**Kick-off: restaurant serving delivery robot**

Restaurant chains are short of floor staff. They want a robot that carries dishes from the kitchen to the tables, where waiters or guests take them off. It should have the character of a cat, with a face that changes mood.

**Volume and cost:** 8,000 a year. Works cost about US$2,500. Tooling is to be repaid in two years.

**Load:** four tiers, 10 kg each, 40 kg in all. The standard build leaves the top tray off, and the other three then share the 40 kg. Each tray holds six 140 mm bowls, with 150 mm clear above every fitted tray. Dishes are reached from both sides. Trays come off without tools for washing.

**Room:** it must turn on the spot in a 700 mm aisle. Height at most 1,450 mm, so that staff see over it. Mass at most 55 kg with battery.

**Driving:** 1.2 m/s. Fully loaded, it crosses 10 mm sills and climbs 5 degree slopes. From full speed it stops within 0.5 m on dry tile (friction 0.6).

**Finding its way:** our customers' ceilings already carry infrared position markers. It must also notice people, chair legs and table edges.

**Energy:** 13 hours on a charge at an average of 50 W. Staff, but not guests, can change the battery on the restaurant floor.

**Safety:** it stops if it runs forward into a foot. Emergency stop to ISO 13850, within reach from either side. A guest may press down with 150 N on a tray's edge or on the top of the robot without tipping or breaking it.

**Environment:** indoors, IP20. Half a litre of soup spilt on the lowest tier must not reach the electronics.

Layout, materials, processes and suppliers are open.

# The design

**What the brief comes to**

Loaded, the robot weighs 55 + 40 = 95 kg. A 5 degree slope takes 95 × 9.81 × sin 5° = 81 N, rolling about 19 N, and starting at 0.5 m/s² another 48 N. A stop at 2 m/s² takes 1.2² / (2 × 2) = 0.36 m, which leaves 0.14 m for reaction.

**1. Turning inside 700 mm**

Two driven wheels stand on the middle line of a round base, 394 mm apart, so the robot turns about its own centre. The bumper reaches farthest from that centre, 290 mm, so the turning circle is 580 mm. With the axle 150 mm farther back, the front would swing at 440 mm and need 880 mm.

**2. Grip, empty or loaded**

A loaded stop needs 95 × 2 − 19 = 171 N of grip. At a friction of 0.6 that is 285 N on the drive wheels.

- *Drive wheels on their own springs, castors fixed.* The wheels would have to press 285 N at all times. Empty, that leaves 540 − 285 = 255 N on the castors, which resist 255 × 0.168 = 43 N m. Braking with the mass about 0.4 m up makes 55 × 2 × 0.4 = 44 N m, so the rear castors lift.
- *Chosen: a bogie on each side.* The drive wheel trails on one die-cast arm and a front castor leads on another. One level spring stands between their horns, so payload and braking both load the drive wheels, to an estimated 300 N in a loaded stop. Two rear castors sit on the chassis.

The spring is 20 N/mm and is squeezed from 52 to 48 mm, so it pushes 80 N. Through levers of 54 and 62 mm that is 70 N at the wheel, plus the wheel's own weight. The drive wheel moves 11 mm each way and the front castor 7 mm.

**3. Motors without a gearbox**

Starting loaded on the slope takes 148 N × 0.0825 m / 2 = 6.1 N m a wheel. Steady climbing takes 4.1 N m. A 165 mm hub motor gives 5 N m rated and 13 N m peak, and turns at 139 rpm for 1.2 m/s. A geared motor would add a gearbox, wheel bearings and a hub. The cost aim decides for the hub motor, which arrives as one bought unit with its tyre, bearings and encoder. Its axle fits a broached D in the arm.

**4. Both sides open**

Four corner posts would stand in the way of the dishes. One rear column would leave the trays as cantilevers and give the head no support. I use a front and a rear column, each of two aluminium uprights of 40 × 30 mm, 130 mm apart. The tray carriers tie them together.

The canopy hangs from the front column alone. A 150 N lean 296 mm behind it, close to one side, puts 138 × 0.296 = 41 N m on the nearer upright. At its foot two M5 screws, 19 mm from the other two, each take 41 / (2 × 0.019) = 1,080 N. They engage 14 mm of thread. At the canopy's rear corner, 100 mm to the side and about 0.36 m behind the column, it is 190 × 0.36 = 68 N m and 1,800 N a screw.

**5. Trays that lift off but cannot tip**

Each tray is 500 × 410 mm. Its corners reach 270 mm from the turning axis, inside the bumper's 290. A guest's 150 N on its edge acts 142 mm outside its support, so a loose tray would tip. A die-cast carrier is therefore screwed to steel brackets, and the tray snaps onto it with four ball studs. Sprung contacts feed the tray's lights, so there is no plug to pull.

**6. Eyes at three heights**

A lidar on the head would look over chair legs. It hangs instead in a gap 166 to 219 mm above the floor and sees about 235 degrees, less two narrow posts. Two depth cameras in the base look outward and 11 degrees up, toward table edges. A third, in the neck, looks 30 degrees down. A camera on the crown reads the ceiling markers. The face is a 10.1 inch touch display.

**7. Stopping**

Cutting the power at once would let the robot coast, since the hub motors have no friction brake yet. Brakes that just hold it on a ramp, as the check below asks, would take 95 × 1.2² / (2 × (81 + 19)) = 0.68 m. One contact of the stop button therefore makes the driver brake. The other drops the motor relay 1.5 s later, well after the 0.6 s stop. The button is on the canopy, on the middle line. In front, a bumper with 4 mm of travel presses a bought safety edge.

**8. Soup above, electronics below**

The boards lie on the deck for short leads. A tub covers them, with a basin of about 154,000 mm² × 5 mm, or 0.77 litres. Foam seals it to both column liners. Drains in the deck take what runs down the columns.

**9. Battery and leads**

The pack holds 25.2 V × 28 Ah = 706 Wh. It slides out at the rear behind a door with a key lock. Looms climb through a 110 × 26 mm slot in the deck and up the columns. Motor leads hang in a slack bow and enter the hollow axles. Leads to the boards end in keyed plugs.

**Making 8,000 a year**

Over two years, US$80,000 of tooling adds US$5 a robot, so moulds and dies pay.

- Covers, trays, tub: injection-moulded ABS, mostly 3 mm, with draft and screw bosses. Formed sheet would need trimming and glued bosses.
- Lights, neck cup, crown disc: moulded PC.
- Chassis, deck, arms, carriers: die-cast A380, machined only where fits and threads need it; the carriers are cast with all their holes.
- Uprights: extruded 6063-T6, one profile for all four.
- Brackets, hood, head frame: blanked and bent steel.
- Pivot pins and posts: turned.
- Bought: hub motors, four identical castors, battery, driver, lidar, cameras, computer, display, lock.

**Assembly and service**

1. Rear castors, arms, springs, then hub motors on the chassis.
2. Lower cameras, battery hood, four posts, base top.
3. Deck with uprights, lidar and light ring; then skirts and bumper.
4. Shells, liners, warning label, boards, tub.
5. Spacers, brackets, carriers and trays of the lower three tiers.
6. Head frame with its electronics, head shell, cap, face, canopy liner; then the top tier's spacers and brackets.
7. Battery and door.

A hub motor is held by one nut and a set screw, but the skirts must come off to change it, and its lead is unplugged at the driver, under the tub. The boards are reached from above with the lowest tier and the tub removed.

**Check against the brief**

- *40 kg:* 134 N on each of three trays; to be tested.
- *Six 140 mm bowls:* met; they need 420 × 280 mm, and the rim encloses 480 × 390 with round corners.
- *150 mm clear:* met, with the optional top tray too. The tiers stand 180 mm apart, which leaves 153 mm under the carriers' screws. At 150 mm above the top tray the canopy's slope is 201 mm in front of the middle, and the rim encloses 195. With the top tray 100 mm higher, the slope would reach about 45 mm in over the dishes.
- *Both sides, tool-free trays:* met; washing them with their lights is to be tested.
- *Changing face:* met, by the display.
- *700 mm aisle:* met, 580 mm.
- *Height:* met, about 1,290 mm.
- *55 kg:* estimated at 50 kg with three trays, before brakes and a larger pack; to be weighed.
- *1.2 m/s and 10 mm sill:* to be tested.
- *5 degree slope:* torque met. On wet tile (0.3) the wheels grip only about 90 N of the 100 N needed, so a loaded robot may slip. The longer hub motor asked for below needs a tyre with more wet grip.
- *0.5 m stop:* 0.36 m plus reaction; to be tested. On wet tile I estimate 0.6 to 0.7 m.
- *13 hours:* met only when new; 706 / 50 = 14.1 h, so the pack may lose 8% with age before it falls short. At 80%, the usual end of a pack's life, it lasts 11.3 h. Ten cells abreast instead of eight would still hold 706 Wh then. Eight cells of 3.2 Ah instead of 3.5 Ah would hold 645 Wh and miss it from the start, at 12.9 h.
- *Battery change:* met; the 4.5 kg pack has a handle, and only a key opens its door.
- *Markers, people, chair legs, table edges:* to be tested.
- *Stop on a foot:* to be tested. The bumper covers only the front, and it signals contact but does not absorb a 1.2 m/s impact. The controller must therefore slow the robot to 0.3 m/s when a person is within 1 m ahead. It then carries 95 × 0.3² / 2 = 4 J instead of 68 J, and stops in 0.3² / (2 × 2) = 0.02 m plus reaction. Whether that is gentle enough is to be tested. Slowing down takes (1.2² − 0.3²) / (2 × 2) = 0.34 m, so a foot put out nearer than that is still struck harder. For this the bumper must become softer and deeper; by how much is to be worked out.
- *ISO 13850:* missed for want of brakes and of a yellow background: the shroud round the red button is black, and must change. The rest is to be tested. The button is within reach from either side, 1,270 mm up. With the power off, the robot can creep on a ramp. Each hub motor therefore needs a spring-applied brake for 81 × 0.0825 / 2 = 3.3 N m, at extra cost. The coils fill 34 of the 38 mm inside the drum, so it must be a longer motor; its room toward the skirt is to be worked out. Held open, the two together may draw only 706 / 13 − 50 = 4 W on average, or even the larger pack misses the 13 hours at the end of its life; to be tested.
- *150 N lean:* tipping met; the worst place is a tray's corner, 0.12 m outside the line from drive wheel to front castor, which gives 150 × 0.12 = 18 N m against 50 × 9.81 × 0.15 = 74 N m. A sideways push at the top tips it from about 74 / 1.25 = 59 N. A stumbling guest pushes harder, and a wider stance would not hold him: 60 mm more on every side would fill the aisle and give at most 50 × 9.81 × 0.21 / 1.25 = 82 N. The risk remains, so a label above the third tray warns of it, and the manual must too. Whether that is enough, the buyer has yet to say. Strength is to be tested.
- *IP20:* to be tested.
- *Half-litre spill:* volume met on the level, with 0.77 litres; the seals are to be tested. A 5 degree slope tilts the basin by 410 × tan 5° = 36 mm from front to rear, so soup runs over its 5 mm rim. It needs a deeper basin or a drain to the outside.
- *Cost:* not costed, nor is the tooling as a whole, so its repayment in two years is not shown; both need quotes before dies are cut. Hub motors, identical castors, one upright profile and moulded covers serve it.

One more trade-off: the tray brackets are screwed on through the 3 mm ABS liners, which may creep, and a loaded tier could then work loose. Sixteen steel spacers, pressed into the liners round the screws, take that force, at the cost of as many more pieces. Screw tension needs a long test.

**Next**

The model below has no brakes yet.

1. Before moulds and dies are cut: choose the longer hub motor with its brake and a tyre with more wet grip, and make room for it and for the larger pack. Make the bumper softer and deeper, and deepen the tub's basin or drain it. Get the quotes, and ask the buyer whether the warning against tipping is enough.
2. Before release: add the brakes and the stop button's yellow background, put the warning into the manual, and test the speed near people.

design.py (build123d, millimetres) builds the pieces and their assembly, and ends with product, the parts list, where each made piece names the folder of its shop programs. Its other words: bodies: what moves as one, the first standing still; joins: how the copies of a body hold; joints: a tree, each at 0 in the pose drawn; after: joints that move first; holds_by: the pair that keeps a setting, or hand, or load; stops: copies that meet at the end of a range; rolls: how it runs on the floor; springs: their two ends; cables: drawn only; order: each copy with the way it comes from, and how far; show: about six seconds of the product at work; along: threaded on before the wire is fixed; bends: pressed aside as the other moves; carries: the load of its use; yearly: how many are made in a year; spec: the ratings, loads, sizes and flows of such a product; drives: what moves each axis; tools: tool points with their payload. Part 1 of 4:

FILE: design.py
"""Restaurant serving robot: two hub motors, each in a sprung bogie with a front castor, two rear castors, four tray tiers (three trays fitted) and a cat's head. It faces -y."""
import functools
import math
from bisect import bisect
from itertools import accumulate

from build123d import *


X, Y, Z = Vector(1, 0, 0), Vector(0, 1, 0), Vector(0, 0, 1)
SIDES = (1, -1)
FRONT, REAR = -1, 1
WALL, BAND_WALL = 3, 4.2  # all covers; the head shell, whose band is long and narrow
DRAFT = 1
SEAM = 0.4  # gap between covers
CLEAR = {3: 3.4, 4: 4.5, 5: 5.5, 6: 6.6, 8: 9}  # clearance holes
BOSS_D, PILOT_D = 8.6, 3.3  # for 4.2 tapping screws
SMALL_BOSS_D, SMALL_PILOT_D = 6, 2.3  # for 2.9 tapping screws
CLINCH_HOLE, TIER_NUT_HOLE, STANDOFF_HOLE = 5.4, 6.4, 4.2  # M4 and M5 clinch nuts, M3 clinch standoff

# Wheels and suspension
# Each side is a bogie: the drive wheel trails on one arm, a front castor leads on another, and one spring stands between their horns. The rear castors are on the chassis.
# So the springs carry two thirds of the body, the drive wheels keep their load in a stop, and the body pitches about a degree at 2 m/s2 either way, empty or with 40 kg aboard.
WHEEL_D, TYRE_W, WHEEL_X = 165, 44, 197
AXLE_Z, AXLE_D, AXLE_FLAT, AXLE_PLAY = WHEEL_D / 2, 16, 7, 0.06
SWING_PIVOT, CASTOR_PIVOT, PIN_D, BUSH_D = (-62, 62), (-90, 38), 10, 12  # y, z
ARM_X, ARM_HUB_W, ARM_W, ARM_WEB = 145, 24, 24, 6
EYE_W = {SWING_PIVOT: 33.4, CASTOR_PIVOT: 33.8}  # the cheeks open downward with their draft
LIFT, DROOP, CASTOR_LIFT, CASTOR_DROOP = 11, 9.7, 5, 4.8  # degrees: the drive wheel moves 11 mm each way, the front castor 7
SPRING_Z, SPRING_Y, SPRING_FITTED, SPRING_FREE = 116, -108, 48, 52  # 20 N/mm: 80 N as it stands, 150 N with 40 kg, 440 N with both arms on their stops
SPRING_D, SPRING_WIRE, SPRING_COILS = 30, 3.5, 4
HORN_T, HORN_W, HORN_HOLE = 7, 33, 16
BUFFER_D, BUFFER_BORE, BUMP_STOP_L, DROP_STOP_L, HORN_TRAVEL, ROD_WASHER = 21, 7.8, 40, 10, 3, (24, 8.4, 2)
LUG_GAP, LUG_T, LUG_DRAFT, LEAD_IN = 36, 7, 0.55, 0.8
CASTOR_H, CASTOR_WHEEL_D, CASTOR_TRAIL, CASTOR_PLATE, CASTOR_HOLES = 79, 65, 18, 60, 48
CASTOR_X, CASTOR_Y = {FRONT: 58, REAR: 90}, {FRONT: -186, REAR: 174}
CASTORS = [(e, s * CASTOR_X[e], CASTOR_Y[e]) for e in (FRONT, REAR) for s in SIDES]
OUTRIGGER_T, ARM_PAD_Y, ARM_PAD_W, ARM_PAD_T = 5, (-133, -161), 38, 7  # the plate between a castor arm and its castor, and its seat
ARM_PAD_SCREWS = [(s * 13, y) for s in SIDES for y in (-140, -154)]  # from the arm's middle, y

# Chassis, posts and deck
CHASSIS_R, CHASSIS_Z, CHASSIS_TOP, CHASSIS_RIM_Z = 250, 85, 90, 71
NOTCHES = [(113, -23, 30), (171.5, -92, 92)]  # for the axles and for the tyres: x, from y, to y
NOTCH_X, LEAD_NOTCH = NOTCHES[0][0], (80, 28)  # for the motors' leads: x, wide
CHEEK = [(-120, 89), (-103, 25), (-77, 25), (-45, 55), (-24, 72), (-23.5, 89)]  # y, z: a pair of these carries each bogie
LIFT_BAR_Y, LIFT_BAR_H = (-32, -24), 7  # it ties the cheeks, and stops the swing arm
BAY, BAY_Z, BAY_WALL = [(171, -124), (171, -168), (93, -222)], 98, 4  # the floor is raised over the outriggers
BAY_STOPS, BAY_PIN_D = [(s * CASTOR_X[FRONT], -155) for s in SIDES], 8.2  # a rubber stop on a cast pin over each front castor
EDGE_PLUG, EDGE_CLIP, EDGE_LEAD_HOLE = (10, -180), (-10, -165), ((10, -210), 14)  # the safety edge's lead, under the raised floor
CHASSIS_GATE_Y, DECK_GATE_Y = -245, -257  # flats in the rims, where the dies are gated
CAMERA_PAD_Z = BAY_Z + BAY_WALL + 2
PAD_Z, RAIL_Z, SKIRT_LUG_Z = CHASSIS_TOP + 2, CHASSIS_TOP + 2, CHASSIS_RIM_Z - 2
POST_D, SPIGOT_D, SPIGOT_H = 26, 16, 2.5
POSTS = [(s * x, y) for x, y in ((208, -108), (99, 80)) for s in SIDES]
DECK_R, DECK_Z, DECK_TOP, DECK_RIB_Z, DECK_BOSS_Z = 262, 226, 230, 244, 248
POST_GRIP, POST_BOSS_D = 10, 18  # from a post's shoulder to the head of its M8 screw, which is tightened to 20 N m; the boss under the chassis
POST_L, POST_BOSS_Z, POST_SEAT_Z = DECK_Z - PAD_Z, PAD_Z - POST_GRIP, DECK_Z + POST_GRIP
CASTOR_SCREWS = {end: [(x + i * CASTOR_HOLES / 2, y + j * CASTOR_HOLES / 2) for e, x, y in CASTORS if e == end for i in SIDES for j in SIDES] for end in (FRONT, REAR)}
SKIRT_SCREWS = [(s * x, y) for x, y in ((188, -139), (22, -234), (188, 139), (95, 217)) for s in SIDES]
DOOR_PAD_X, DOOR_PAD_Z, KEEPER = 30, CHASSIS_RIM_Z + 9, (58, 4.5)  # the door bears on the rear flat; the slot for its lock's tongue
HOOD_SCREWS = [(s * 87, y) for y in (40, 122) for s in SIDES]
DRIVER_X, DRIVER_Y, DRIVER_SIZE, DRIVER_HOLES = -135, 42, (150, 97, 31), (140, 70)  # driver and power board lie lengthwise on the deck
DRIVER_SCREWS = [(DRIVER_X + s * DRIVER_HOLES[1] / 2, DRIVER_Y + e * DRIVER_HOLES[0] / 2) for s in SIDES for e in SIDES]
BATTERY_SIZE, BATTERY_Y, BATTERY_NOSE, RAIL_X, BATTERY_STOP_H = (144, 214, 76), 15, 4, 50, 22
BATTERY_GRIP, BATTERY_BAR = (96, 40, 52), (12, 14)  # the hollow in its rear end: wide, deep, high; the bar across it
HOOD_T, HOOD_Y = 2, (-8, 215)
HOOD_TOP = RAIL_Z + BATTERY_SIZE[2] + 0.5 + HOOD_T
BOARD_T, STANDOFF_L = 1.6, 8
POWER_BOARD, POWER_HOLES, POWER_X, POWER_Y = (130, 100), (120, 90), 134, 38
CONTROL_BOARD, CONTROL_HOLES, CONTROL_Y = (130, 100), (120, 90), 40
POWER_SCREWS = [(POWER_X + s * POWER_HOLES[1] / 2, POWER_Y + e * POWER_HOLES[0] / 2) for s in SIDES for e in SIDES]
CONTROL_SCREWS = [(s * CONTROL_HOLES[0] / 2, CONTROL_Y + e * CONTROL_HOLES[1] / 2) for s in SIDES for e in SIDES]
POWER_PLUGS = {"battery": (-42, -36), "motors": (42, -36), "charge": (-56, 2), "key": (58, 2), "logic": (58, 18), "stop": (45, 2), "head": (14, 42), "control": (-4, 42), "safety": (36, 42)}
CONTROL_PLUGS = {"drives": (-47, -42), "supply": (-34, -42), "head": (-19, -42), "lidar": (-5, -42), "sensors": (11, -42), "ring": (25, -42), "sound": (40, -42), "radio": (-54, -20),
                 "matrix": (0, 42), "tray 1": (-32, 42), "tray 2": (-18, 42), "tray 3": (18, 42), "tray 4": (32, 42), "safety": (54, 30), "pack": (54, 14), "bumper": (54, -2)}
MODULE, MODULE_HOLES, MODULES = (60, 45), (52, 37), [(s * 125, -58) for s in SIDES]  # amplifier and radio
MODULE_SCREWS = [(x + i * MODULE_HOLES[0] / 2, y + j * MODULE_HOLES[1] / 2) for x, y in MODULES for i in SIDES for j in SIDES]
LOOM_Y, LOOM_SLOT = -36, (110, 26)  # the looms' way through the base top and the deck
LIDAR_Y, LIDAR_D, LIDAR_H = -180, 72, 41
LIDAR_SCREWS = [(28 * math.sin(a), LIDAR_Y - 28 * math.cos(a)) for a in map(math.radians, (0, 120, 240))]
LIDAR_PLUG_Y = LIDAR_Y + 22
SPEAKERS, SPEAKER_HOLE = [(s * 105, -125) for s in SIDES], 48
SPEAKER_SCREWS = [(x + s * 34, y) for x, y in SPEAKERS for s in SIDES]
HOUSING_SCREWS = [(s * x, y) for x, y in ((150, 0), (100, 165)) for s in SIDES]
SHELL_TAB_SCREWS = [(s * 244, e * 40) for e in (FRONT, REAR) for s in SIDES]
DAM_Y, DRAINS = 190, [(0, -243), (0, 243), *((s * 122, e * 213) for s in SIDES for e in SIDES), *((s * 65, -199) for s in SIDES)]
TUB_SCREWS = [(s * 196, e * 70) for s in SIDES for e in SIDES]

# Base covers
SKIRT_R, SKIRT_Z, SKIRT_FOOT_R, SKIRT_KNEE_Z = 268.5, 28, 252, 100
FRONT_SKIRT_TOP = [(0, 120), (14, 119), (40, 108), (140, 107), (172, 148), (280, 149)]  # x, z
REAR_SKIRT_TOP = [(0, 148.6), (28, 150), (90, 194), (280, 198)]  # y, z
DOOR_W, DOOR_Z = 156, (62, 172)
DOOR_RECESSES = [(84, 26, 146), (84, 18, 98)]  # wide, high, z
LOCK_Z, KEYHOLE_D = 121, 9
LOCK_Y, LOCK_BARREL, LOCK_PLATE, LOCK_SCREW_X, LOCK_CASE, LOCK_TONGUE = 245, (18, 20), (50, 24, 2), 20, 7, (40, 15, 2.5)  # y of its seat inside the door
PORT_Y, PORT_Z, PORT_D, PORT_KEY = 25, 76, 16, 3  # the key: a rib on each barrel, and its notch
BUMPER_Y, BUMPER_END_Y, BUMPER_END_Z, BUMPER_END_R, BUMPER_TRAVEL = -24, -86, (33, 79), 22, 4
BUMPER_PROFILE = [(230, 100), (250, 88), (256, 76), (266, 70), (266, 40), (253, 28), (212, 25)]  # radius, z
BUMPER_SCREWS, BUMPER_SCREW_Z, BUMPER_SLOT, BUMPER_SPACER = (-150, -42, 42, 150), 47, (13, 9.5), (9, 4.3, 20)
EDGE_Z, EDGE_H, EDGE_T, EDGE_ARC, EDGE_PRESS, EDGE_NOSES = 60, 14, 14, 32, 0.2, (-125, 0, 125)  # the safety edge behind the bumper
SKIRT_RIBS, SKIRT_GATE_Z, EDGE_SLOT = (12, 44, 80, 120, 160), 78, (15, 9)  # the slot passes the safety edge's plug
CLIP_Z, CLIP_ANGLES, PORT_PLUG_ANGLE = 118, (14, 30, 46), 62  # the ports' leads on the rear skirt
BASE_TOP_Z, HOUSING_Z, HOUSING_Y, BASE_SPRUE_Y = 166, 217, -62, 10
POCKET_TURN, POCKET_LEAN, POCKET_FLOOR_Z, BEVEL_Z, BEVEL_LEAN, NOSE_R, PANEL_INSET = 34, 11, 106, 154, 20, 34, 3
WINDOW_AT, WINDOW_SIZE = (70, -223, 123), (80, 20)
PANE, PANE_R, PANE_T = (90, 26), 6, 1.5
CAMERA_SIZE, CAMERA_SETBACK, CAMERA_HOLES, BRACKET_T = (80, 20, 20), 7, 18, 2
RING_R, RING_H, RING_LUG_R, RING_LUGS = (253, 263), 7, 246, (4, 45, 86)
RING_SCREWS = [(RING_LUG_R * math.cos(a), RING_LUG_R * math.sin(a)) for q in range(4) for a in (math.radians(90 * q + b) for b in RING_LUGS)]

# Body
BODY_R, BODY_Z, NECK_Z = 267, 221, 1000
SHELL_WALL = {FRONT: WALL, REAR: 3.2}  # the melt runs farther in the rear shell
U_EDGE = [(272, 292), (222, 299), (176, 309), (150, 326), (139, 360)]  # x, z of the side opening's foot
FRONT_EDGE = [(132, 440), (129, 570), (130, 720), (135, 850), (142, 950), (146, NECK_Z)]
REAR_EDGE = [(132, 440), (128, 570), (130, 720), (136, 860), (141, 990), (139, 1055), (126, 1102), (96, 1133), (50, 1148), (0, 1151)]
LINER_Y, LINER_Z, LINER_ROLL = 207.5, 296, (34, 62)  # tray-side face, foot, rounded edge across and deep
TUB_Z, TUB_R, TUB_EDGE_Z, TUB_Y = 320, (240, 263.5), 297, LINER_Y - 2.1
BASIN_R, BASIN_Z, TUB_SEAL = 228, 315, (226, 14, 3)  # it holds 0.7 litres; the foam strips: long, high, thick
TAIL_DISC_D, TAIL_DISC_Z = 66, 288
UPRIGHT_X, UPRIGHT_W, UPRIGHT_D, UPRIGHT_T, UPRIGHT_LAND, UPRIGHT_R = 65, 40, 30, 3, 6, 4
UPRIGHT_Y, UPRIGHT_Z = LINER_Y + WALL + UPRIGHT_D / 2, 232
UPRIGHT_FEET, FOOT_DEPTH, FOOT_PLAY, FOOT_STOCK = [(s * UPRIGHT_X, e * UPRIGHT_Y) for e in (FRONT, REAR) for s in SIDES], 4, 0.3, 0.6  # their milled pockets in the deck take a profile that is 0.3 over size
COLLAR_T, COLLAR_Z, COLLAR_SLOPE = 5.5, DECK_RIB_Z + 2, 12  # a collar round each pocket takes up the deck's ribs, and slopes down toward its rim
SPINE_X, SPINE_BEND_Y = 78, 112  # the deck's two long ribs bend to meet the rear collars' sides
UPRIGHT_TOP = {FRONT: 1095, REAR: 1005}
UPRIGHT_PORTS = [(i * 14.5, j * 9.5) for i in SIDES for j in SIDES]
UPRIGHT_SCREWS = [(x + i, y + j) for x, y in UPRIGHT_FEET for i, j in UPRIGHT_PORTS]
SHELL_SCREW_Z, HEAD_SCREW_Z = (380, 660, 940), (1045, 1085)
SHELL_SCREW_HOLES = (12, 6.5)  # in the uprights: for the flange to pass, and for the shank, with room for the shell's shrinkage
BRACE, BRACE_T, BRACE_HOLES, BRACE_Z = (170, 240), 2, (2 * UPRIGHT_X, 210), (520, 800)
LINER_SCREWS = [(100, 1102), (110, 950), (110, 925), (110, 795)]  # x, z in the rear column
MATRIX_SIZE, MATRIX_Z, MATRIX_WALL = (232, 60, 6), 1004, 1.5  # it glows through the shell, which is thinned over it
MATRIX_Y, MATRIX_HOLES, MATRIX_PLATE_T = 250, (60, 82), 2
SENSOR_BOARD, SENSOR_HOLES, SENSOR_EYES, SENSOR_EYE_D, SENSOR_RISE, SENSOR_GAP = (86, 20), 48, (-38, 0, 38), 10, 30, 8
SENSOR_PLUG_X = 14
SENSOR_PANE_D, BAFFLE_D = 16, 14  # a pane closes each eye

# Trays
LEVELS = (348, 528, 708, 888)  # tops of the mats; at least 150 mm is clear above each, under the canopy's slope too
FITTED = LEVELS[:3]  # this robot runs with its top tray off; that tier keeps its brackets, sensor and socket
TRAY_W, TRAY_L, TRAY_SIDE_R, TRAY_CORNER_R = 500, 410, 600, 115
TRAY_RIM, TRAY_RIM_Z, TRAY_FOOT_Z, MAT_T = 10, 3, -18, 2
TRAY_TAB, TRAY_LIP = (94, 9), (240, 12)  # long, high
STUDS, STUD_BALL_D, TRAY_SEAT_Z = [(s * 165, e * 105) for s in SIDES for e in SIDES], 6.2, -11  # a tray's ball studs snap into grommets of its carrier
STUD_COLLAR, STUD_THREAD = (7, 1), (2.9, 6)  # across flats, high; across, long
SNAP_D, SNAP_HOLE, SNAP_BORE, SNAP_WEB, SNAP_LIP = 12, 8, 5, 1.5, 1.8  # the grommet
SNAP_Z = TRAY_SEAT_Z - STUD_COLLAR[1] - SNAP_LIP
LIGHT_L, LIGHT_H, LIGHT_W = 294, 7, 8
CARRIER_INSET, CARRIER_Z, CARRIER_TOP, CARRIER_FLOOR, CARRIER_GATE_D = 9, -22, -MAT_T - WALL, 3, 18
CARRIER_RIBS, CARRIER_PAD_Y = ((30, 88, 165), (35, 105)), 168  # x, y; where its ends, which lie on the brackets, begin
CARRIER_SCREWS, CARRIER_HOLE = [(s * 65, e * 183) for e in (FRONT, REAR) for s in SIDES], 6.4  # into the brackets' clinch nuts
TIER_BRACKET, TIER_T, TIER_SCREW_Z = (196, 34, 22), 2, -11  # long, deep, high
TIER_SPACER = (12, 6.4, WALL)  # it leads a tier screw's force past the liner
WARNING_LABEL, WARNING_Z = (70, 40, 0.3), LEVELS[2] + 85  # on the rear liner, above the third tray
LEAD_HOLE, LEAD_Z, SOCKET_HOLE, CONTACT_Y, CONTACT_PITCH = 13, -11, (9.2, 6.2), 199.5, 4  # each tier's sprung contacts
CONTACT_FOOT = (18, 11, 1.5)  # of the pads' block, under the tray's floor
CONTACT_STROKE, SOCKET_ARM = 2.3, (1, 7.5)  # the sprung pins stand at half their stroke; the socket's snap arms, free end and root

# Head. Its pieces lie in the plane of the face: x across, u up the face, w out of it.
FACE_Y, FACE_Z, FACE_TILT = -218, 1155, 40
SIN, COS = math.sin(math.radians(FACE_TILT)), math.cos(math.radians(FACE_TILT))
HEAD = Plane((0, FACE_Y, FACE_Z), X, (0, -COS, SIN)).location
LEVEL = HEAD.inverse()
CHIN_Y, CHIN_R, CROWN_Z, TAIL_Y, CANOPY_Z = -277, 460, 1264, 178, 1236
EAR_X, EAR_Y, EAR_Z = 137, -97, 1302  # where the ear's three slopes would meet
BAND_FOOT = [(-225, 985), (-223, NECK_Z), (-216, 1040), (-202, 1086), (-181, 1130), (-159, 1165), (-132, 1194), (-102, 1216), (-64, 1231), (-20, 1236), (40, 1236), (120, CANOPY_Z), (220, CANOPY_Z)]  # y, z
BAND_TOP = [(-238, 1114), (-211, 1146), (-180, 1183), (-150, 1216), (-120, 1237), (-80, 1250), (-30, 1254), (30, 1253), (90, 1250), (150, 1247), (220, 1244)]
TAIL_LAND = [(88, 122), (76, 134), (45, 143), (0, 147)]  # x, y: where the band's ledge under the cap ends
CHIN_SEAM = [(0, 1060), (50, 1062), (82, 1067), (108, 1079), (127, 1097), (141, 1116), (165, 1160)]  # x, z
CANOPY_UNDERSIDE = [(-208, 985), (-LINER_Y, NECK_Z), (-201, 1037), (-184, 1084), (-159, 1127), (-128, 1161), (-95, 1187), (-60, 1202), (-20, 1209), (40, 1211), (120, 1213), (220, 1215)]
FAN_Y, FAN_Z, FAN_STEP = -20, 990, 4.3  # the head's sections fan out from here
GLASS, GLASS_U, GLASS_T, GLASS_FULL, GLASS_ROOM, BEZEL_RIM = (276, 192), 15, 1.8, 3.4, 1.1, 4.5
BOND_LAND, BOND_W, BOND_T = 1.5, 5, 0.5  # a channel under the glass's edge holds the bead of elastic polyurethane that bonds it
DISPLAY, DISPLAY_U, LENS_U, LENS_D = (228, 143, 5), 19, -68, 11
SLOT, SLOT_Z, SLOT_PANE_T = (115, 23), 1044, 1.6
SLOT_GATE = (56.5, -266)  # x, y: a flat for the gate of the cup in the slot
NECK_LENS, NECK_TILT, NECK_FOOT_Z, NECK_STANDOFF_L = (-258, 1052), 30, 1021, 18  # y, z; the camera looks down so far
TOP_CAMERA_Y, TOP_COVER_D, STOP_Y, STOP_D, STOP_CUP_D, STOP_H = -40, 112, 52, 30, 60, 34
POWER_KEY_Y, POWER_KEY_D, POWER_KEY_Z = 128, 14, 1254.5
STOP_PIN_Y, STOP_PIN_D = 13, 3  # keeps the switch from turning
CROWN_HOLES = [(TOP_CAMERA_Y, 25), (STOP_Y, STOP_CUP_D + 1), (POWER_KEY_Y, POWER_KEY_D - 0.1)]  # y, diameter
SHELL_GATE, CAP_GATE = (316.3, -251), (312.25, -230)  # u, w: small flats on the seams at the tail, where the moulds are gated
CAP_TONGUES = (-20, 20, 60)  # y: they reach down behind the band
EAR_LIGHT = [(-115, 1267), (-91, 1282), (-62, 1268), (-91, 1276)]  # y, z: tip, crown, tip, hollow
FRAME_W, FRAME_T, FRAME_FACE_W, FRAME_TOP, FRAME_END_Y = 170, 2, -40, 1236, 85
HEAD_RIB_X, HEAD_RIB_T = 72, 3
HEAD_RIB_FOOT = [(80, 1218), (-25, 1214.5), (-62, 1208), (-89, 1197), (-116, 1179.5), (-156, 1140), (-182.5, 1100), (-205.5, 1042)]  # y, z
CANOPY_BUFFERS, CANOPY_BUFFER_L = [(s * 55, 70) for s in SIDES], 21
BEZEL_SCREWS = [(s * 123, u) for s in SIDES for u in (-18, 60)]
CAP_SCREWS = [(s * 50, 124) for s in SIDES]
WING_SCREWS = [(s * 116, 100) for s in SIDES]
NECK_SCREWS = [(s * 104, -97, -66) for s in SIDES]  # x, u, w of the seat
CHIN_SCREWS = [(s * 101, -62, FRAME_FACE_W) for s in SIDES]  # from the canopy liner into the bezel
TAIL_SCREWS = [(s * 98, 249, -170) for s in SIDES]
COMPUTER, COMPUTER_U, COMPUTER_HOLES = (120, 85), 55, (110, 75)
COMPUTER_SCREWS = [(s * COMPUTER_HOLES[0] / 2, COMPUTER_U + e * COMPUTER_HOLES[1] / 2) for s in SIDES for e in SIDES]


# ---------------------------------------------------------------- features that many pieces share

def tan(degrees):
    return math.tan(math.radians(degrees))


def at(point, way=Z):
    return Plane(tuple(point), z_dir=way).location


def bore(point, way, d, length):
    return Solid.make_cylinder(d / 2, length, Plane(tuple(point), z_dir=way))


def peg(point, way, d, length, draft=DRAFT):
    """A cone that is d across at the point and narrows along the way."""
    return Solid.make_cone(d / 2, d / 2 - length * tan(draft), length, Plane(tuple(point), z_dir=way))


def funnel(point, way, d, size):
    """A lead-in of 45 degrees at the mouth of a hole that is d across. It runs on a little at both ends."""
    return peg(Vector(point) - Vector(way) / 2, way, d + 2 * size + 1, size + 1.5, 45)


def block(xs, ys, zs):
    return Solid.make_box(*(abs(b - a) for a, b in (xs, ys, zs)), Plane(tuple(map(min, (xs, ys, zs)))))


def outline(points, radii=0):
    """A polygon with rounded corners: one radius, or one for each corner."""
    face = Face(Wire.make_polygon(points))
    for point, r in zip(points, radii if isinstance(radii, (list, tuple)) else [radii] * len(points)):
        if r:
            face = face.fillet_2d(r, [face.vertices().sort_by_distance(point)[0]])
    return face


def rounded(w, h, r):
    return outline([(-w / 2, -h / 2), (w / 2, -h / 2), (w / 2, h / 2), (-w / 2, h / 2)], r)


def slot(w, h):
    a, r = (w - h) / 2, h / 2
    return Face(Wire([Edge.make_line((-a, -r), (a, -r)), Edge.make_three_point_arc((a, -r), (a + r, 0), (a, r)),
                      Edge.make_line((a, r), (-a, r)), Edge.make_three_point_arc((-a, r), (-a - r, 0), (-a, -r))]))


def drafted(shape, z0, z1, draft=DRAFT, plane=Plane.XY):
    """shape(inset) at z0, narrowing to z1."""
    ends = [(plane.location * Location((0, 0, z)) * shape(i)).outer_wire() for z, i in ((z0, 0), (z1, abs(z1 - z0) * tan(draft)))]
    return Solid.make_loft(ends, ruled=True)


def rib(a, b, z0, z1, t, draft=DRAFT):
    """A rib from a to b, t thick at its root z0."""
    a, b = Vector(a), Vector(b)
    return drafted(lambda i: rounded((b - a).length - 2 * i, t - 2 * i, 0), z0, z1, draft, Plane((a + b) / 2, b - a, Z))


def across(face, plane, a, b):
    """The face, drawn on the plane, drawn out from a to b along its normal."""
    return Solid.extrude(plane.offset(a).location * face, plane.z_dir * (b - a))


def turned(face):
    """The face (radius, z), turned about z. Its seam lies at +x."""
    return Solid.revolve(Plane.XZ.location * face, 360, Axis.Z)


def keep(solid, point, normal):
    """What lies on the side of the plane that the normal points to."""
    return solid.split(Plane(tuple(point), z_dir=normal), Keep.TOP)


def into_wall(wall, seat, way, d, draft):
    """A cone from the seat along the way, widening, that ends within the wall that it meets; and how far a core pin may reach."""
    seat, way = Vector(seat), Vector(way)
    hit, normal = min(((p, n) for p, n in wall.find_intersection_points(Axis(seat, way)) if (p - seat).dot(way) > 0), key=lambda h: (h[0] - seat).length)
    normal = normal if normal.dot(way) < 0 else -normal
    return keep(peg(seat, way, d, (hit - seat).length + 2 * d, -draft), hit - normal * 1.3, normal), (hit - seat).length - 2 * tan(normal.get_angle(-way)) - 0.1


def boss(wall, seat, way, d=BOSS_D, pilot=PILOT_D):
    """A screw boss, cored down to the wall."""
    body, reach = into_wall(wall, seat, way, d, 0.6)
    return body.cut(peg(seat, way, pilot, reach, 0.6))


def well(wall, seat, way):
    """A sunk screw seat: the cup that is added, and the two holes that are taken away."""
    body, reach = into_wall(wall, seat, way, 14, DRAFT)
    return body, [peg(Vector(seat) + way * 2.5, way, 9.4, reach + 22, -DRAFT), peg(Vector(seat) - way, way, CLEAR[4], 4, -DRAFT)]


def tab(x, y, z, room, gussets=False):
    """A slotted level tab on a half shell, for an upright screw at x, y. It runs back into the wall, as do the gussets under it."""
    end = math.copysign(1, y)
    plane = Plane((x, y, z + WALL / 2), X, Y * end)
    blade = drafted(lambda i: rounded(20 - 2 * i, WALL - 0.16 - 2 * i, 0), -8, 140, -0.6, plane)
    if gussets:
        web = lambda i: Location((0, end * (1.2 - 15 * i))) * rounded(1.4 - 2 * i, 2.4 - 30 * i, 0)
        blade = blade.fuse(*(drafted(web, -7, 140, -0.6, plane).moved(Location((s * 7.5, 0, 0))) for s in SIDES))
    notch = across(slot(24, CLEAR[4]), Plane((x, y - end * (12 - CLEAR[4] / 2), z), Y, Z), -3, 7)
    return (blade & room).cut(notch)


def bent(path, t, r):
    """The section of a strip of thickness t whose middle follows the path, with inside radius r."""
    path = [Vector(p) for p in path]
    normals = [Z.cross(b - a).normalized() for a, b in zip(path, path[1:])]
    mitres = [normals[0], *((a + b) / (1 + a.dot(b)) for a, b in zip(normals, normals[1:])), normals[-1]]
    turns = [0, *(math.copysign(1, a.cross(b).Z) for a, b in zip(normals, normals[1:])), 0]
    edge = lambda s: [(p + m * (s * t / 2), abs(k) * (r + t * (k != s))) for p, m, k in zip(path, mitres, turns)]
    return outline(*map(list, zip(*edge(-1), *edge(1)[::-1])))


def mirrored(rows):
    """Points (x, z) of the right half, up to the middle, and on down the left."""
    return [*rows, *((-x, z) for x, z in rows[::-1] if x)]


def closed(curve, *corners, parts=1):
    """The face within a spline through the curve's points and straight lines on through the corners."""
    points, spline = [curve[-1], *corners, curve[0]], Edge.make_spline([Vector(p) for p in curve])
    lengths = [spline.trim(k / parts, (k + 1) / parts) for k in range(parts)] if parts > 1 else [spline]
    return Face(Wire([*lengths, *(Edge.make_line(a, b) for a, b in zip(points, points[1:]))]))


# ---------------------------------------------------------------- head

def blend(a, b, k):
    """The edge between two faces, rounded over about k."""
    return max(a, b) + max(1 - abs(a - b) / k, 0) ** 3 * k / 6


def ease(v, a, b):
    t = min(max((v - a) / (b - a), 0), 1)
    return t * t * (3 - 2 * t)


def head_form(x, y, z):
    """How far a point lies outside the head: chin, face, crown, ears, tail and flanks, blended."""
    x, u, w = abs(x), (y - FACE_Y) * SIN + (z - FACE_Z) * COS, (z - FACE_Z) * SIN - (y - FACE_Y) * COS
    jowl = ease(z, NECK_Z, 1095)
    r = 1 / ((1 - jowl) / BODY_R + jowl / CHIN_R)
    chin = math.hypot(x, y + BODY_R - jowl * (CHIN_Y + BODY_R) - r) - r
    face = w + 1 + max(u - 110, 0) ** 2 / 1100
    crown = z - CROWN_Z + (y + 30) ** 2 / 2400 + x * x / 6600
    ear = blend((z - EAR_Z + 0.58 * (EAR_X - x)) * 0.87, (z - EAR_Z + 0.62 * (y - EAR_Y)) * 0.85, 24)
    top = blend(face, -blend(-crown, -ear, 18), 40 - 20 * ease(x, 70, 130))
    tail = (z - CANOPY_Z) * 0.81 + (y - TAIL_Y + x * x / 440 + (x / 52) ** 4) * 0.58
    cheek = blend(x - 160 + 0.12 * (w + 45) - 0.09 * (u + 30), (x - 149 + 0.26 * (w + 8)) * 0.97, 12)
    cheek = blend(cheek, x - 154 + 0.03 * (w + 60) - 0.095 * (u + 50), 10)
    flank = blend(cheek, (x - 157 + max(y + 110, 0) ** 2 / 2300 + 0.3 * (z - CANOPY_Z)) * 0.96, 12)
    return blend(blend(blend(top, chin, 10), tail, 12), flank, 14 + 22 * ease(z, NECK_Z, 1050) * ease(w, -8, -35) * ease(y, -150, -200))


def station(y, z):
    """Where a point lies along the head (degrees round the fan, then on along the canopy), and how far out."""
    if y > FAN_Y:
        return 90 + (y - FAN_Y) / FAN_STEP, z - FAN_Z
    return math.degrees(math.atan2(z - FAN_Z, FAN_Y - y)), math.hypot(y - FAN_Y, z - FAN_Z)


def spot(s, out):
    a = math.radians(min(s, 90))
    return FAN_Y - out * math.cos(a) + max(s - 90, 0) * FAN_STEP, FAN_Z + out * math.sin(a)


def side_line(points):
    """How far out a line of the side view lies at each station."""
    curve = Edge.make_spline([Vector(p) for p in points])
    ss, outs = zip(*(station(p.X, p.Y) for p in curve.positions([k / 500 for k in range(501)])))

    def out(s):
        k = min(max(bisect(ss, s), 1), len(ss) - 1)
        return outs[k - 1] + (outs[k] - outs[k - 1]) * (s - ss[k - 1]) / (ss[k] - ss[k - 1])
    return out


band_foot, underside = side_line(BAND_FOOT), side_line(CANOPY_UNDERSIDE)


def canopy_form(x, y, z):
    """How far a point lies outside the canopy's underside, which rolls up to the foot of the white band."""
    s, out = station(y, z)
    depth = band_foot(s) - underside(s)
    return blend(underside(s) - out, head_form(x, *spot(s, band_foot(s))) + 0.6 + 0.35 * (band_foot(s) - out), 0.85 * depth)


def section(form, inset, s, base, way, count):
    """Points on the form's outline at station s, from one side of the base line to the other, closer where it turns."""
    def gap(x, h):
        p = (x, *spot(s, base + way * h))
        f = form(*p)
        return f + inset * math.hypot(*(form(*(v + 0.1 * (i == k) for i, v in enumerate(p))) - f for k in range(3))) / 0.1 if inset else f

    def reach(a, b):
        lo, hi = 0, 1.4
        for _ in range(15):
            lo, hi = ((lo + hi) / 2, hi) if gap(a * (lo + hi) / 2, b * (lo + hi) / 2) < 0 else (lo, (lo + hi) / 2)
        return a * lo, b * lo

    wide, high = reach(150, 0)[0], reach(0, 100)[1]
    fine = [reach(wide * math.cos(a), high * 1.5 * math.sin(a)) for a in (k * math.pi / 120 for k in range(61))]
    run = [0, *accumulate(math.dist(p, q) * (1 + 3 * ease(p[0] / wide, 0.6, 0.85)) for p, q in zip(fine, fine[1:]))]
    half = []
    for k in range(count):
        i = bisect(run, goal := run[-1] * k / count) - 1
        t = (goal - run[i]) / (run[i + 1] - run[i])
        half.append(reach(*(p + (q - p) * t for p, q in zip(fine[i], fine[i + 1]))))
    return [Vector(x, *spot(s, base + way * h)) for x, h in mirrored([*half, (0, high)])]


def lofted(sections):
    wires = [Wire([Edge.make_spline(p, parameters=list(range(len(p)))), Edge.make_line(p[-1], p[0])]) for p in sections]
    return Solid.make_loft(wires).moved(LEVEL)


@functools.cache
def head_body(inset=0):
    stations = [-1 - inset / 3 + (139 + inset / 3) * k / 90 for k in range(91)]
    base = lambda s: band_foot(s) - 8 - 2 * inset - 12 * ease(s, 120, 140)
    return lofted([section(head_form, inset, s, base(s), 1, 26) for s in stations])


@functools.cache
def canopy_body(inset=0):
    last = station(TAIL_Y + 1 - inset, CANOPY_Z)[0]
    stations = [last - (last + 0.5 + inset / 3) * (t + 2 * t * t) / 3 for t in (1 - k / 55 for k in range(56))]
    return lofted([section(canopy_form, inset, s, band_foot(s) + 9 + 2 * inset * ease(s, 90, 120) + inset, -1, 14) for s in stations])


def sideways(face):
    """A face of the side view (y, z), drawn right through the head."""
    return across(face, Plane.YZ, -200, 200).moved(LEVEL)


def above_band_foot(gap):
    line = [spot(s, out + gap) for s, out in (station(*p) for p in BAND_FOOT)]
    return sideways(closed(line, (220, 1320), (-300, 1320), (-300, 985), parts=11))


def cap_zone(gap):
    """What lies on the black side of the seam round the cap."""
    side = [(y + gap, z - gap) for y, z in BAND_TOP]
    chin = [(x + gap * x / 165, z - gap) for x, z in CHIN_SEAM[::-1]]
    front = across(closed(mirrored(chin), (-170, 1330), (170, 1330), parts=5), Plane.XZ, -230, 310).moved(LEVEL)
    return sideways(closed(side, (220, 1320), (-300, 1320), (-300, 1040), (side[0][0] - 12, 1040), parts=9)) & front


def face_outline(grow):
    """The outline of the cover glass, grown all round."""
    half = [v / 2 + grow for v in GLASS]
    radius = lambda a: (abs(math.cos(a) / half[0]) ** GLASS_FULL + abs(math.sin(a) / half[1]) ** GLASS_FULL) ** (-1 / GLASS_FULL)
    points = [Vector(radius(a) * math.cos(a), GLASS_U + radius(a) * math.sin(a)) for a in (k * math.pi / 20 for k in range(40))]
    return Face(Wire([Edge.make_spline(points, periodic=True)]))


def slot_plug(grow, y0, y1):
    shape = lambda i: rounded(SLOT[0] + 2 * (grow - i), SLOT[1] + 2 * (grow - i), SLOT[1] / 2 - 0.5 + grow - i)
    return drafted(shape, -y0, -y1, 5, Plane((0, 0, SLOT_Z), X, -Y)).moved(LEVEL)


EAR_FLANK = Plane((140, EAR_Y, 1276), Y, (1, 0, 0.3))  # back of the ear's light guide


def ear_plug(grow, depth=0):
    """The crescent of the left ear's light, from depth behind its back outward."""
    (y0, z0), (y1, z1), (y2, z2), (y3, z3) = EAR_LIGHT

    def crescent(inset):
        g = grow - inset
        top = [(y0 - g, z0 + 2.4 + g), (y1, z1 + g), (y2 + g, z2 + 2.4 + g)]
        foot = [(y2 + g, z2 - 1.6 * g), (y3, z3 - g), (y0 - g, z0 - 2 * g)]
        return Face(Wire([Edge.make_three_point_arc(*top), Edge.make_line(top[2], foot[0]), Edge.make_three_point_arc(*foot), Edge.make_line(foot[2], top[0])]))

    return keep(drafted(lambda i: crescent(i - 85 * tan(DRAFT)), 225, 130, DRAFT, Plane.YZ), EAR_FLANK.origin - EAR_FLANK.z_dir * depth, EAR_FLANK.z_dir).moved(LEVEL)


def other_side(shape):
    return shape.mirror(Plane.YZ)


def slanted_pilot(seat):
    """The core of a boss that stands on a steep wall: its end follows the wall."""
    return peg(seat, Z, PILOT_D, 50, 0.6) & head_body(WALL).moved(Location((0, 0, 0.5)))


def gate_flat(u, w):
    return Plane((0, u, w), z_dir=(0, -1, -tan(DRAFT)))


def make_head_shell():
    """White: neck, cheeks and the band round the canopy."""
    with BuildPart() as shell:
        add(head_body() & above_band_foot(0))
        add(head_body(BAND_WALL), mode=Mode.SUBTRACT)
        add(keep(block((-200, 200), (-300, -200), (970, 1010)), (0, 0, NECK_Z + SEAM), -Z).moved(LEVEL), mode=Mode.SUBTRACT)
        add(cap_zone(SEAM), mode=Mode.SUBTRACT)
        x = TAIL_LAND[0][0]
        add(across(closed(mirrored(TAIL_LAND), (-x, 60), (x, 60), parts=3), Plane.XY, CANOPY_Z, CROWN_Z).moved(LEVEL), mode=Mode.SUBTRACT)
        add([into_wall(shell.part, seat, Z, BOSS_D, 0.6)[0] for seat in NECK_SCREWS])
        add([slanted_pilot(seat) for seat in NECK_SCREWS], mode=Mode.SUBTRACT)
        add(slot_plug(0.1, -276, -258), mode=Mode.SUBTRACT)
        split(bisect_by=gate_flat(*SHELL_GATE))
    return shell.part


def crown_plugs():
    """The halves of the mould pass each other in these holes: each forms the wall that looks at it."""
    return [drafted(lambda i: slot(d + 0.4 - 2 * i, d - 2 * i), CROWN_Z - 24, CROWN_Z + 10, -0.6, Plane((0, y, 0), Y, Z)).moved(LEVEL) for y, d in CROWN_HOLES]


def cap_tongue(y, side):
    """A rib of the cap that stands behind the band, with a lead-in."""
    z = spot(s := station(y, CANOPY_Z)[0], side_line(BAND_TOP)(s))[1] - SEAM
    _, u, w = (LEVEL * Location((0, y, z))).position
    x = max(p.X for p, n in head_body(BAND_WALL).find_intersection_points(Axis((0, u, w), X))) - 0.3
    shape = outline([(x - 9, w - 9), (x - 3, w - 9), (x, w), (x - 0.1, w + 3), (x + 9, w + 3), (x + 9, w + 40), (x - 10, w + 40)])
    blade = across(shape, Plane.XZ, -u - 2, 2 - u) & rib((x - 20, u), (x + 20, u), w + 40, w - 10, 2.5, 0.6)
    return (blade if side > 0 else other_side(blade)) & head_body(WALL).moved(Location((side * 0.8, 0, 0.8)))


def make_head_cap(opened=True):
    """Black: the rim round the face, the forehead, both ears and the top of the canopy."""
    with BuildPart() as cap:
        add(head_body() & cap_zone(0))
        add(head_body(WALL), mode=Mode.SUBTRACT)
        add(drafted(lambda i: face_outline(BEZEL_RIM + 0.3 - i), 5, -14, 0.6), mode=Mode.SUBTRACT)
        add([*(boss(cap.part, (x, u, FRAME_FACE_W), Z) for x, u in CAP_SCREWS), *(into_wall(cap.part, seat, Z, BOSS_D, 0.6)[0] for seat in TAIL_SCREWS),
             *(cap_tongue(y, s) for y in CAP_TONGUES for s in SIDES)])
        add([*crown_plugs(), *(slanted_pilot(seat) for seat in TAIL_SCREWS)], mode=Mode.SUBTRACT)
        split(bisect_by=gate_flat(*CAP_GATE))
        if opened:
            add([ear_plug(0.1, 3), other_side(ear_plug(0.1, 3))], mode=Mode.SUBTRACT)
    return cap.part


CANOPY_SEATS = [*NECK_SCREWS, *CHIN_SCREWS, *((x, u, FRAME_FACE_W - FRAME_T) for x, u in WING_SCREWS), *TAIL_SCREWS]


def make_canopy_liner():
    """Black: the back of the neck and the underside of the canopy."""
    with BuildPart() as liner:
        add(canopy_body().cut(above_band_foot(-SEAM)))
        add(canopy_body(WALL), mode=Mode.SUBTRACT)
        add(keep(block((-200, 200), (-300, -190), (970, 1010)), (0, 0, NECK_Z + SEAM), -Z).moved(LEVEL), mode=Mode.SUBTRACT)
        wall = liner.part
        cups, holes = zip(*(well(wall, seat, -Z) for seat in CANOPY_SEATS))
        add([*cups])
        add([hole for pair in holes for hole in pair], mode=Mode.SUBTRACT)
    return liner.part


def make_face_bezel():
    bosses = [*BEZEL_SCREWS, *((x, u) for x, u, w in CHIN_SCREWS)]
    with BuildPart() as bezel:
        add(drafted(lambda i: face_outline(BEZEL_RIM - i), 0.4, -6.5, DRAFT))
        add(drafted(lambda i: face_outline(GLASS_ROOM - i), 1, -GLASS_T, DRAFT), mode=Mode.SUBTRACT)
        channel = drafted(lambda i: face_outline(-BOND_LAND - i), -GLASS_T, -GLASS_T - BOND_T, 30)
        add(channel.cut(drafted(lambda i: face_outline(-BOND_LAND - BOND_W - i), -GLASS_T - 2 * BOND_T, BOND_T - GLASS_T, 30)), mode=Mode.SUBTRACT)
        add(drafted(lambda i: face_outline(BEZEL_RIM - 2.6 - i), -7, -GLASS_T - 2.5, DRAFT), mode=Mode.SUBTRACT)
        add([peg((x, u, FRAME_FACE_W), Z, BOSS_D, -FRAME_FACE_W - 3, -0.6) for x, u in bosses])
        add([peg((x, u, FRAME_FACE_W), Z, PILOT_D, 33, 0.6) for x, u in bosses], mode=Mode.SUBTRACT)
        with BuildSketch():
            with Locations((0, DISPLAY_U)):
                RectangleRounded(DISPLAY[0] + 1, DISPLAY[1] + 1, 1)
            with Locations((0, LENS_U)):
                Circle(LENS_D / 2 + 0.2)
        extrude(amount=-5, mode=Mode.SUBTRACT)
    return bezel.part


def make_neck_surround():
    """A shallow black cup in the neck's slot. It passes infrared: the depth camera looks down through its floor."""
    with BuildPart() as cup:
        add(slot_plug(0, -276, -256) & head_body())
        add(head_body(BAND_WALL), mode=Mode.SUBTRACT)
        add(cup.part.moved(HEAD), mode=Mode.REPLACE)
        add(slot_plug(-1.8, -277, -256).cut(head_body(BAND_WALL).moved(LEVEL * Location((0, -SLOT_PANE_T, 0)) * HEAD)).moved(HEAD), mode=Mode.SUBTRACT)
        split(bisect_by=Plane((*SLOT_GATE, SLOT_Z), z_dir=(-1, -tan(DRAFT), 0)))
    return cup.part


def make_ear_light(side=1):
    with BuildPart() as guide:
        add((ear_plug(0) & head_body()).moved(HEAD))
        if side < 0:
            mirror(about=Plane.YZ, mode=Mode.REPLACE)
    return guide.part


def make_left_ear_light():
    return make_ear_light(1)


def make_right_ear_light():
    return make_ear_light(-1)


def make_forehead_foil():
    """The touch electrode, stuck inside the cap."""
    with BuildPart() as foil:
        add(head_body(WALL) & block((-35, 35), (135, 165), (-30, 10)))
        add(head_body(WALL).moved(Location((0, 0, -0.4))), mode=Mode.SUBTRACT)
    return foil.part


def make_top_cover():
    """The glossy disc over the ceiling camera; it passes infrared."""
    r = TOP_COVER_D / 2
    with BuildPart() as cover:
        with BuildSketch(Plane.XZ.offset(-TOP_CAMERA_Y)):
            with Locations((0, CROWN_Z)):
                add(outline([(0, -9), (r, -9), (r - 0.3, 1), (r - 4, 2.4), (31, 2.8), (29, 1.6), (13, 1.6), (11, 3), (0, 3)]))
        revolve(axis=Axis((0, TOP_CAMERA_Y, 0), Z))
        add(head_body().moved(Location((0, 0, 0.05)) * HEAD), mode=Mode.SUBTRACT)
    return cover.part


# ---------------------------------------------------------------- body

def half(end, gap=SEAM / 2):
    """The front or the rear half of space."""
    return block((-400, 400), (end * gap, end * 400), (0, 1300))


def column_edge(end):
    """The right edge of a column (x, z), from its foot to the middle of its top; the front one runs on into the head."""
    return REAR_EDGE if end == REAR else [*FRONT_EDGE, (149, 1060), (135, 1125), (85, 1165), (0, 1175)]


def make_shell(end):
    with BuildPart() as shell:
        with BuildSketch(Plane.XY.offset(BODY_Z)):
            Circle(BODY_R)
            Circle(BODY_R - SHELL_WALL[end], mode=Mode.SUBTRACT)
        extrude(amount=(NECK_Z if end == FRONT else 1160) - BODY_Z)
        x = U_EDGE[0][0]
        front_view = Location((0, end * SEAM / 2, 240 * tan(DRAFT))) * Plane.XZ.location * closed(mirrored([*U_EDGE, *column_edge(end)]), (-x, 200), (x, 200), parts=9)
        add(Solid.extrude(front_view, Vector(0, end, -tan(DRAFT)) * 300), mode=Mode.INTERSECT)
        wall, room = shell.part, bore((0, 0, 0), Z, 2 * BODY_R - WALL, 400)
        seats = [(s * UPRIGHT_X, UPRIGHT_Y + UPRIGHT_D / 2, z) for s in SIDES for z in SHELL_SCREW_Z]
        add([boss(wall, (x, end * y, z), Y * end) for x, y, z in seats])
        add([tab(x, y, DECK_BOSS_Z, room) for x, y in SHELL_TAB_SCREWS if y * end > 0])
        if end == REAR:
            add([boss(wall, seat, Y) for seat in LINER_SEATS])
            add([boss(wall, seat, Y, SMALL_BOSS_D, SMALL_PILOT_D) for seat in MATRIX_SEATS])
            add(matrix_zone(1) & bore((0, 0, 0), Z, 2 * (BODY_R - MATRIX_WALL), 1200), mode=Mode.SUBTRACT)
            disc = (0, BODY_R + 1, TAIL_DISC_Z)
            add(peg(disc, -Y, TAIL_DISC_D + 1.4, 6, 3).cut(peg(disc, -Y, TAIL_DISC_D - 2, 6, -3), bore((0, 0, 0), Z, 2 * BODY_R - 1.4, 400)), mode=Mode.SUBTRACT)
    return shell.part


LINER_SEATS = [(s * x, LINER_Y + 16, z) for x, z in LINER_SCREWS for s in SIDES]
MATRIX_SEATS = [(s * MATRIX_HOLES[0] / 2, MATRIX_Y + MATRIX_PLATE_T, MATRIX_Z + e * MATRIX_HOLES[1] / 2) for s in SIDES for e in SIDES]


def matrix_zone(grow):
    w, h, _ = MATRIX_SIZE
    return drafted(lambda i: rounded(w + 2 * grow - 2 * i, h + 2 * grow - 2 * i, 2 + grow), 228, BODY_R + 1, 0.6, Plane((0, 0, MATRIX_Z), -X, Y))


def make_front_shell():
    return make_shell(FRONT)


def make_rear_shell():
    return make_shell(REAR)

def column_pan(end, inset):
    """The solid of a liner: flat toward the trays, rolled at its edge to pass just inside the shell's rim."""
    wide, deep = LINER_ROLL
    edge = Edge.make_spline([Vector(p) for p in mirrored([(142, 250 - inset), (139, 340), *column_edge(end)])])
    spots = [(edge @ (k / 70), Z.cross(edge % (k / 70))) for k in range(71)]

    def roll(x):
        depth = math.sqrt((BODY_R - WALL) ** 2 - x * x) - LINER_Y
        return wide * (1 - math.sqrt(1 - (1 - depth / deep) ** 2))

    wires = []
    for a in map(math.radians, range(0, 88, 12)):
        y = LINER_Y + inset + (deep - inset) * (1 - math.cos(a)) * 1.06
        flat = [p + n * (wide - (wide - inset) * math.sin(a) - roll(p.X) + 0.5) for p, n in spots]
        points = [Vector(p.X, end * y, p.Y) for p in flat]
        wires.append(Wire([Edge.make_spline(points, parameters=list(range(71))), Edge.make_line(points[-1], points[0])]))
    return Solid.make_loft(wires)


def make_liner(end):
    with BuildPart() as liner:
        add(column_pan(end, 0))
        add(column_pan(end, WALL), mode=Mode.SUBTRACT)
        add(bore((0, 0, LINER_Z), Z, 2 * (BODY_R - SHELL_WALL[end] - 0.3), (NECK_Z if end == FRONT else 1200) - LINER_Z), mode=Mode.INTERSECT)
        face, way = end * LINER_Y, Y * end
        holes = [peg((s * UPRIGHT_X, face - end, z + TIER_SCREW_Z), way, TIER_SPACER[0] + 0.1, 5) for s in SIDES for z in LEVELS]  # the spacers are pressed in
        if end == FRONT:
            for z in LEVELS:
                seats = [(s * SENSOR_HOLES / 2, face - WALL - SENSOR_GAP, z + SENSOR_RISE) for s in SIDES]
                add([peg(p, Y, SMALL_BOSS_D, SENSOR_GAP + 1, -DRAFT).cut(peg(p, Y, SMALL_PILOT_D, SENSOR_GAP + 2)) for p in seats])
                holes += [peg((x, face + 1, z + SENSOR_RISE), way, SENSOR_EYE_D, 5) for x in SENSOR_EYES]
                holes += [peg((x, face - WALL + PANE_T, z + SENSOR_RISE), way, SENSOR_PANE_D + 0.4, 2, -DRAFT) for x in SENSOR_EYES]  # the panes lie flush with the back
        else:
            holes += [peg((0, face - 1, z + LEAD_Z), way, LEAD_HOLE, 5) for z in LEVELS]
            for cup, cuts in [well(liner.part, seat, -Y) for seat in LINER_SEATS]:
                add(keep(cup, (0, face + WALL / 2, 0), Y))
                holes += cuts
        add(holes, mode=Mode.SUBTRACT)
    return liner.part


def make_front_liner():
    return make_liner(FRONT)


def make_rear_liner():
    return make_liner(REAR)


def make_tub():
    """The black floor under the lowest tray: a basin for spills, sealed to both liners. It covers the electronics bay, and lifts out sideways."""
    def dish(t):
        rim = [(0, TUB_EDGE_Z - 12 - t), (TUB_R[1] - t, TUB_EDGE_Z - 12 - t), (TUB_R[1] - 0.3 - t, TUB_EDGE_Z - 0.4 * t), (TUB_R[0] - 0.4 * t, TUB_Z - t)]
        basin = [(BASIN_R + 0.4 * t, TUB_Z - t), (BASIN_R - 5 + 0.4 * t, BASIN_Z - t), (0, BASIN_Z - t)]
        return turned(outline([*rim, *basin], [0, 0, 0, 14 - t, 0, 0, 0]))

    floor, top, (long, high, _) = BASIN_Z - 2, TUB_Z + 1, TUB_SEAL
    with BuildPart() as tub:
        add(dish(0))
        add(dish(WALL), mode=Mode.SUBTRACT)
        add([rib((-210, y), (210, y), floor, floor - 7, 2, 0.6) for y in (-40, 40)] + [rib((x, -180), (x, 180), floor, floor - 6, 2, 0.6) for x in (-120, 0, 120)])
        add([rib((-long / 2 - 1, e * TUB_Y), (long / 2 + 1, e * TUB_Y), TUB_Z, TUB_Z - high - 1, 5.4) & dish(WALL / 2) for e in SIDES])  # the seals' walls
        add([peg((x, y, DECK_BOSS_Z), Z, 16, floor - DECK_BOSS_Z, -2) for x, y in TUB_SCREWS])
        add([peg((x, y, top), -Z, 20, top - floor - 0.5, -10) for x, y in TUB_SCREWS])  # collars keep spills out of the wells
        add(peg((0, 0, top), -Z, 5, top - floor, -3))  # the sprue's post
        add([peg((x, y, DECK_BOSS_Z + 2.5), Z, 11, 80, -2) for x, y in TUB_SCREWS], mode=Mode.SUBTRACT)
        add([peg((x, y, DECK_BOSS_Z - 1), Z, CLEAR[4], 4, -DRAFT) for x, y in TUB_SCREWS], mode=Mode.SUBTRACT)
        add(drafted(lambda i: rounded(600, 2 * TUB_Y + 0.6 - 2 * i, 0), TUB_EDGE_Z - 13, top + 1, 0.6) + block((-240, 240), (-100, 100), (DECK_BOSS_Z - 1, TUB_Z)), mode=Mode.INTERSECT)
    return tub.part


def make_tub_seal():
    """Drawn free: the liner squeezes it by a third."""
    long, high, thick = TUB_SEAL
    return unit([across(rounded(long, high, 0), Plane((0, TUB_Y, TUB_Z - high / 2), -X, Y), 0, thick)])


# ---------------------------------------------------------------- trays

def tray_outline(inset=0):
    """Straight in front and behind, bowed at the sides, with large round corners."""
    a, b, big, r = TRAY_W / 2 - inset, TRAY_L / 2 - inset, TRAY_SIDE_R - inset, TRAY_CORNER_R - inset
    cy = b - r
    cx = math.sqrt((big - r) ** 2 - cy * cy) + a - big
    turn = math.asin(cy / (big - r))
    p, q, t = (Vector(cx + r * math.cos(k), cy + r * math.sin(k)) for k in (turn, turn / 2 + math.pi / 4, math.pi / 2))
    flip = lambda v, i, j: Vector(i * v.X, j * v.Y)
    edges = [Edge.make_three_point_arc(flip(p, s, -s), (s * a, 0), flip(p, s, s)) for s in SIDES]
    edges += [Edge.make_line(flip(t, s, s), flip(t, -s, s)) for s in SIDES]
    edges += [Edge.make_three_point_arc(*(flip(v, i, j) for v in (p, q, t))) for i in SIDES for j in SIDES]
    return Face(Wire(edges))


def tray_wall(inset, z0, z1, draft=DRAFT):
    face = Location((0, 0, z0)) * tray_outline(inset)
    return Solid.extrude_taper(face, Z * (z1 - z0), draft)


def light_zone(grow):
    return drafted(lambda i: rounded(160, LIGHT_L + 2 * grow - 2 * i, 0), TRAY_FOOT_Z - 1, TRAY_FOOT_Z + LIGHT_H, DRAFT, Plane((TRAY_W / 2, 0, 0)))


def make_tray():
    """z = 0 is the top of the mat. Its floor is closed, and lies on the carrier's ribs and rim."""
    floor = CARRIER_TOP
    with BuildPart() as tray:
        add(tray_wall(0, TRAY_FOOT_Z, TRAY_RIM_Z))
        fillet(tray.faces().sort_by(Axis.Z)[-1].edges(), 1.5)
        add(tray_wall(TRAY_RIM, -MAT_T, TRAY_RIM_Z + 1, -20), mode=Mode.SUBTRACT)
        add(tray_wall(WALL, TRAY_FOOT_Z - 1, floor), mode=Mode.SUBTRACT)
        add(tray_wall(WALL + 0.6, floor - 1, 0).cut(tray_wall(TRAY_RIM - 2.6, 1, floor - 2, 10)), mode=Mode.SUBTRACT)
        band = tray_wall(2.2, 1, 20, 2).cut(tray_wall(5.8, 0, 21, -2))
        for s in SIDES:  # raised stops at the sides and toward both columns
            ramp = lambda long, high: outline([(-long / 2 - 2, 0), (long / 2 + 2, 0), (long / 2 - 3, high), (3 - long / 2, high)], [0, 0, 4, 4])
            add(band & across(ramp(TRAY_TAB[0], TRAY_RIM_Z + TRAY_TAB[1]), Plane.YZ, s * 200, s * 260))
            add(band & across(ramp(TRAY_LIP[0], TRAY_RIM_Z + TRAY_LIP[1]), Plane.XZ, s * 180, s * 220))
        add(peg((0, 0, TRAY_FOOT_Z), Z, 4.4, floor + 1 - TRAY_FOOT_Z, -0.6))  # the sprue's post
        add([peg((x, y, TRAY_SEAT_Z), Z, STUD_COLLAR[0], floor + 1 - TRAY_SEAT_Z, -0.6) for x, y in STUDS])
        add([peg((x, y, TRAY_SEAT_Z), Z, SMALL_PILOT_D, STUD_THREAD[1] + 0.8, 0.6) for x, y in STUDS], mode=Mode.SUBTRACT)
        notch = light_zone(0.2).cut(tray_wall(LIGHT_W - 1, TRAY_FOOT_Z - 2, 0))
        add([notch, other_side(notch)], mode=Mode.SUBTRACT)
        for s in SIDES:  # room for the brackets' screws and the lights' contacts
            add(drafted(lambda i: rounded(TIER_BRACKET[0] + 4 - 2 * i, 10, 0), TRAY_FOOT_Z - 1, floor - 0.6, DRAFT, Plane((0, s * TRAY_L / 2, 0))), mode=Mode.SUBTRACT)
    return tray.part


def make_tray_mat():
    """Silicone, with a plait of fine grooves."""
    with BuildPart() as mat:
        add(tray_wall(TRAY_RIM + 0.5, -MAT_T, 0, 5))
        grooves = []
        for k in range(-15, 16):
            y, way = 12 * k, 1 if (k + 2) % 10 < 5 else -1
            for j in range(-2, 3):
                x, reach = 96 * j, way * (1 if j % 2 else -1) * 5
                path = [(x - 45, y - reach), (x - 12, y - reach), (x + 12, y + reach), (x + 45, y + reach)]
                if (abs(x) + 45) ** 3 / 243 ** 3 + (abs(y) + 5) ** 3 / 200 ** 3 < 1.05 or j == 0:
                    grooves.append([(a, b - 0.6) for a, b in path] + [(a, b + 0.6) for a, b in path[::-1]])
        add([across(outline(g), Plane.XY, -0.6, 1) for g in grooves], mode=Mode.SUBTRACT)
    return mat.part


def make_tray_light():
    """A milky channel under the tray's side; the LED strip lies in it."""
    top = TRAY_FOOT_Z + LIGHT_H
    with BuildPart() as light:
        add(tray_wall(-0.6, top, TRAY_FOOT_Z, 2).cut(tray_wall(LIGHT_W - 1.4, top + 1, TRAY_FOOT_Z - 1, -2)))
        add(block((170, 260), (-LIGHT_L / 2 + 0.2, LIGHT_L / 2 - 0.2), (-30, 0)), mode=Mode.INTERSECT)
        add(tray_wall(1.2, top + 1, TRAY_FOOT_Z + 1.6, 2).cut(tray_wall(LIGHT_W - 3, top + 2, TRAY_FOOT_Z, -2)), mode=Mode.SUBTRACT)
    return light.part


def make_tray_strip():
    with BuildPart() as strip:
        add(across(tray_outline(1.8) - tray_outline(4.6), Plane.XY, TRAY_FOOT_Z + 1.6, TRAY_FOOT_Z + 3))
        add(block((170, 260), (-LIGHT_L / 2 + 2, LIGHT_L / 2 - 2), (-30, 0)), mode=Mode.INTERSECT)
    return strip.part
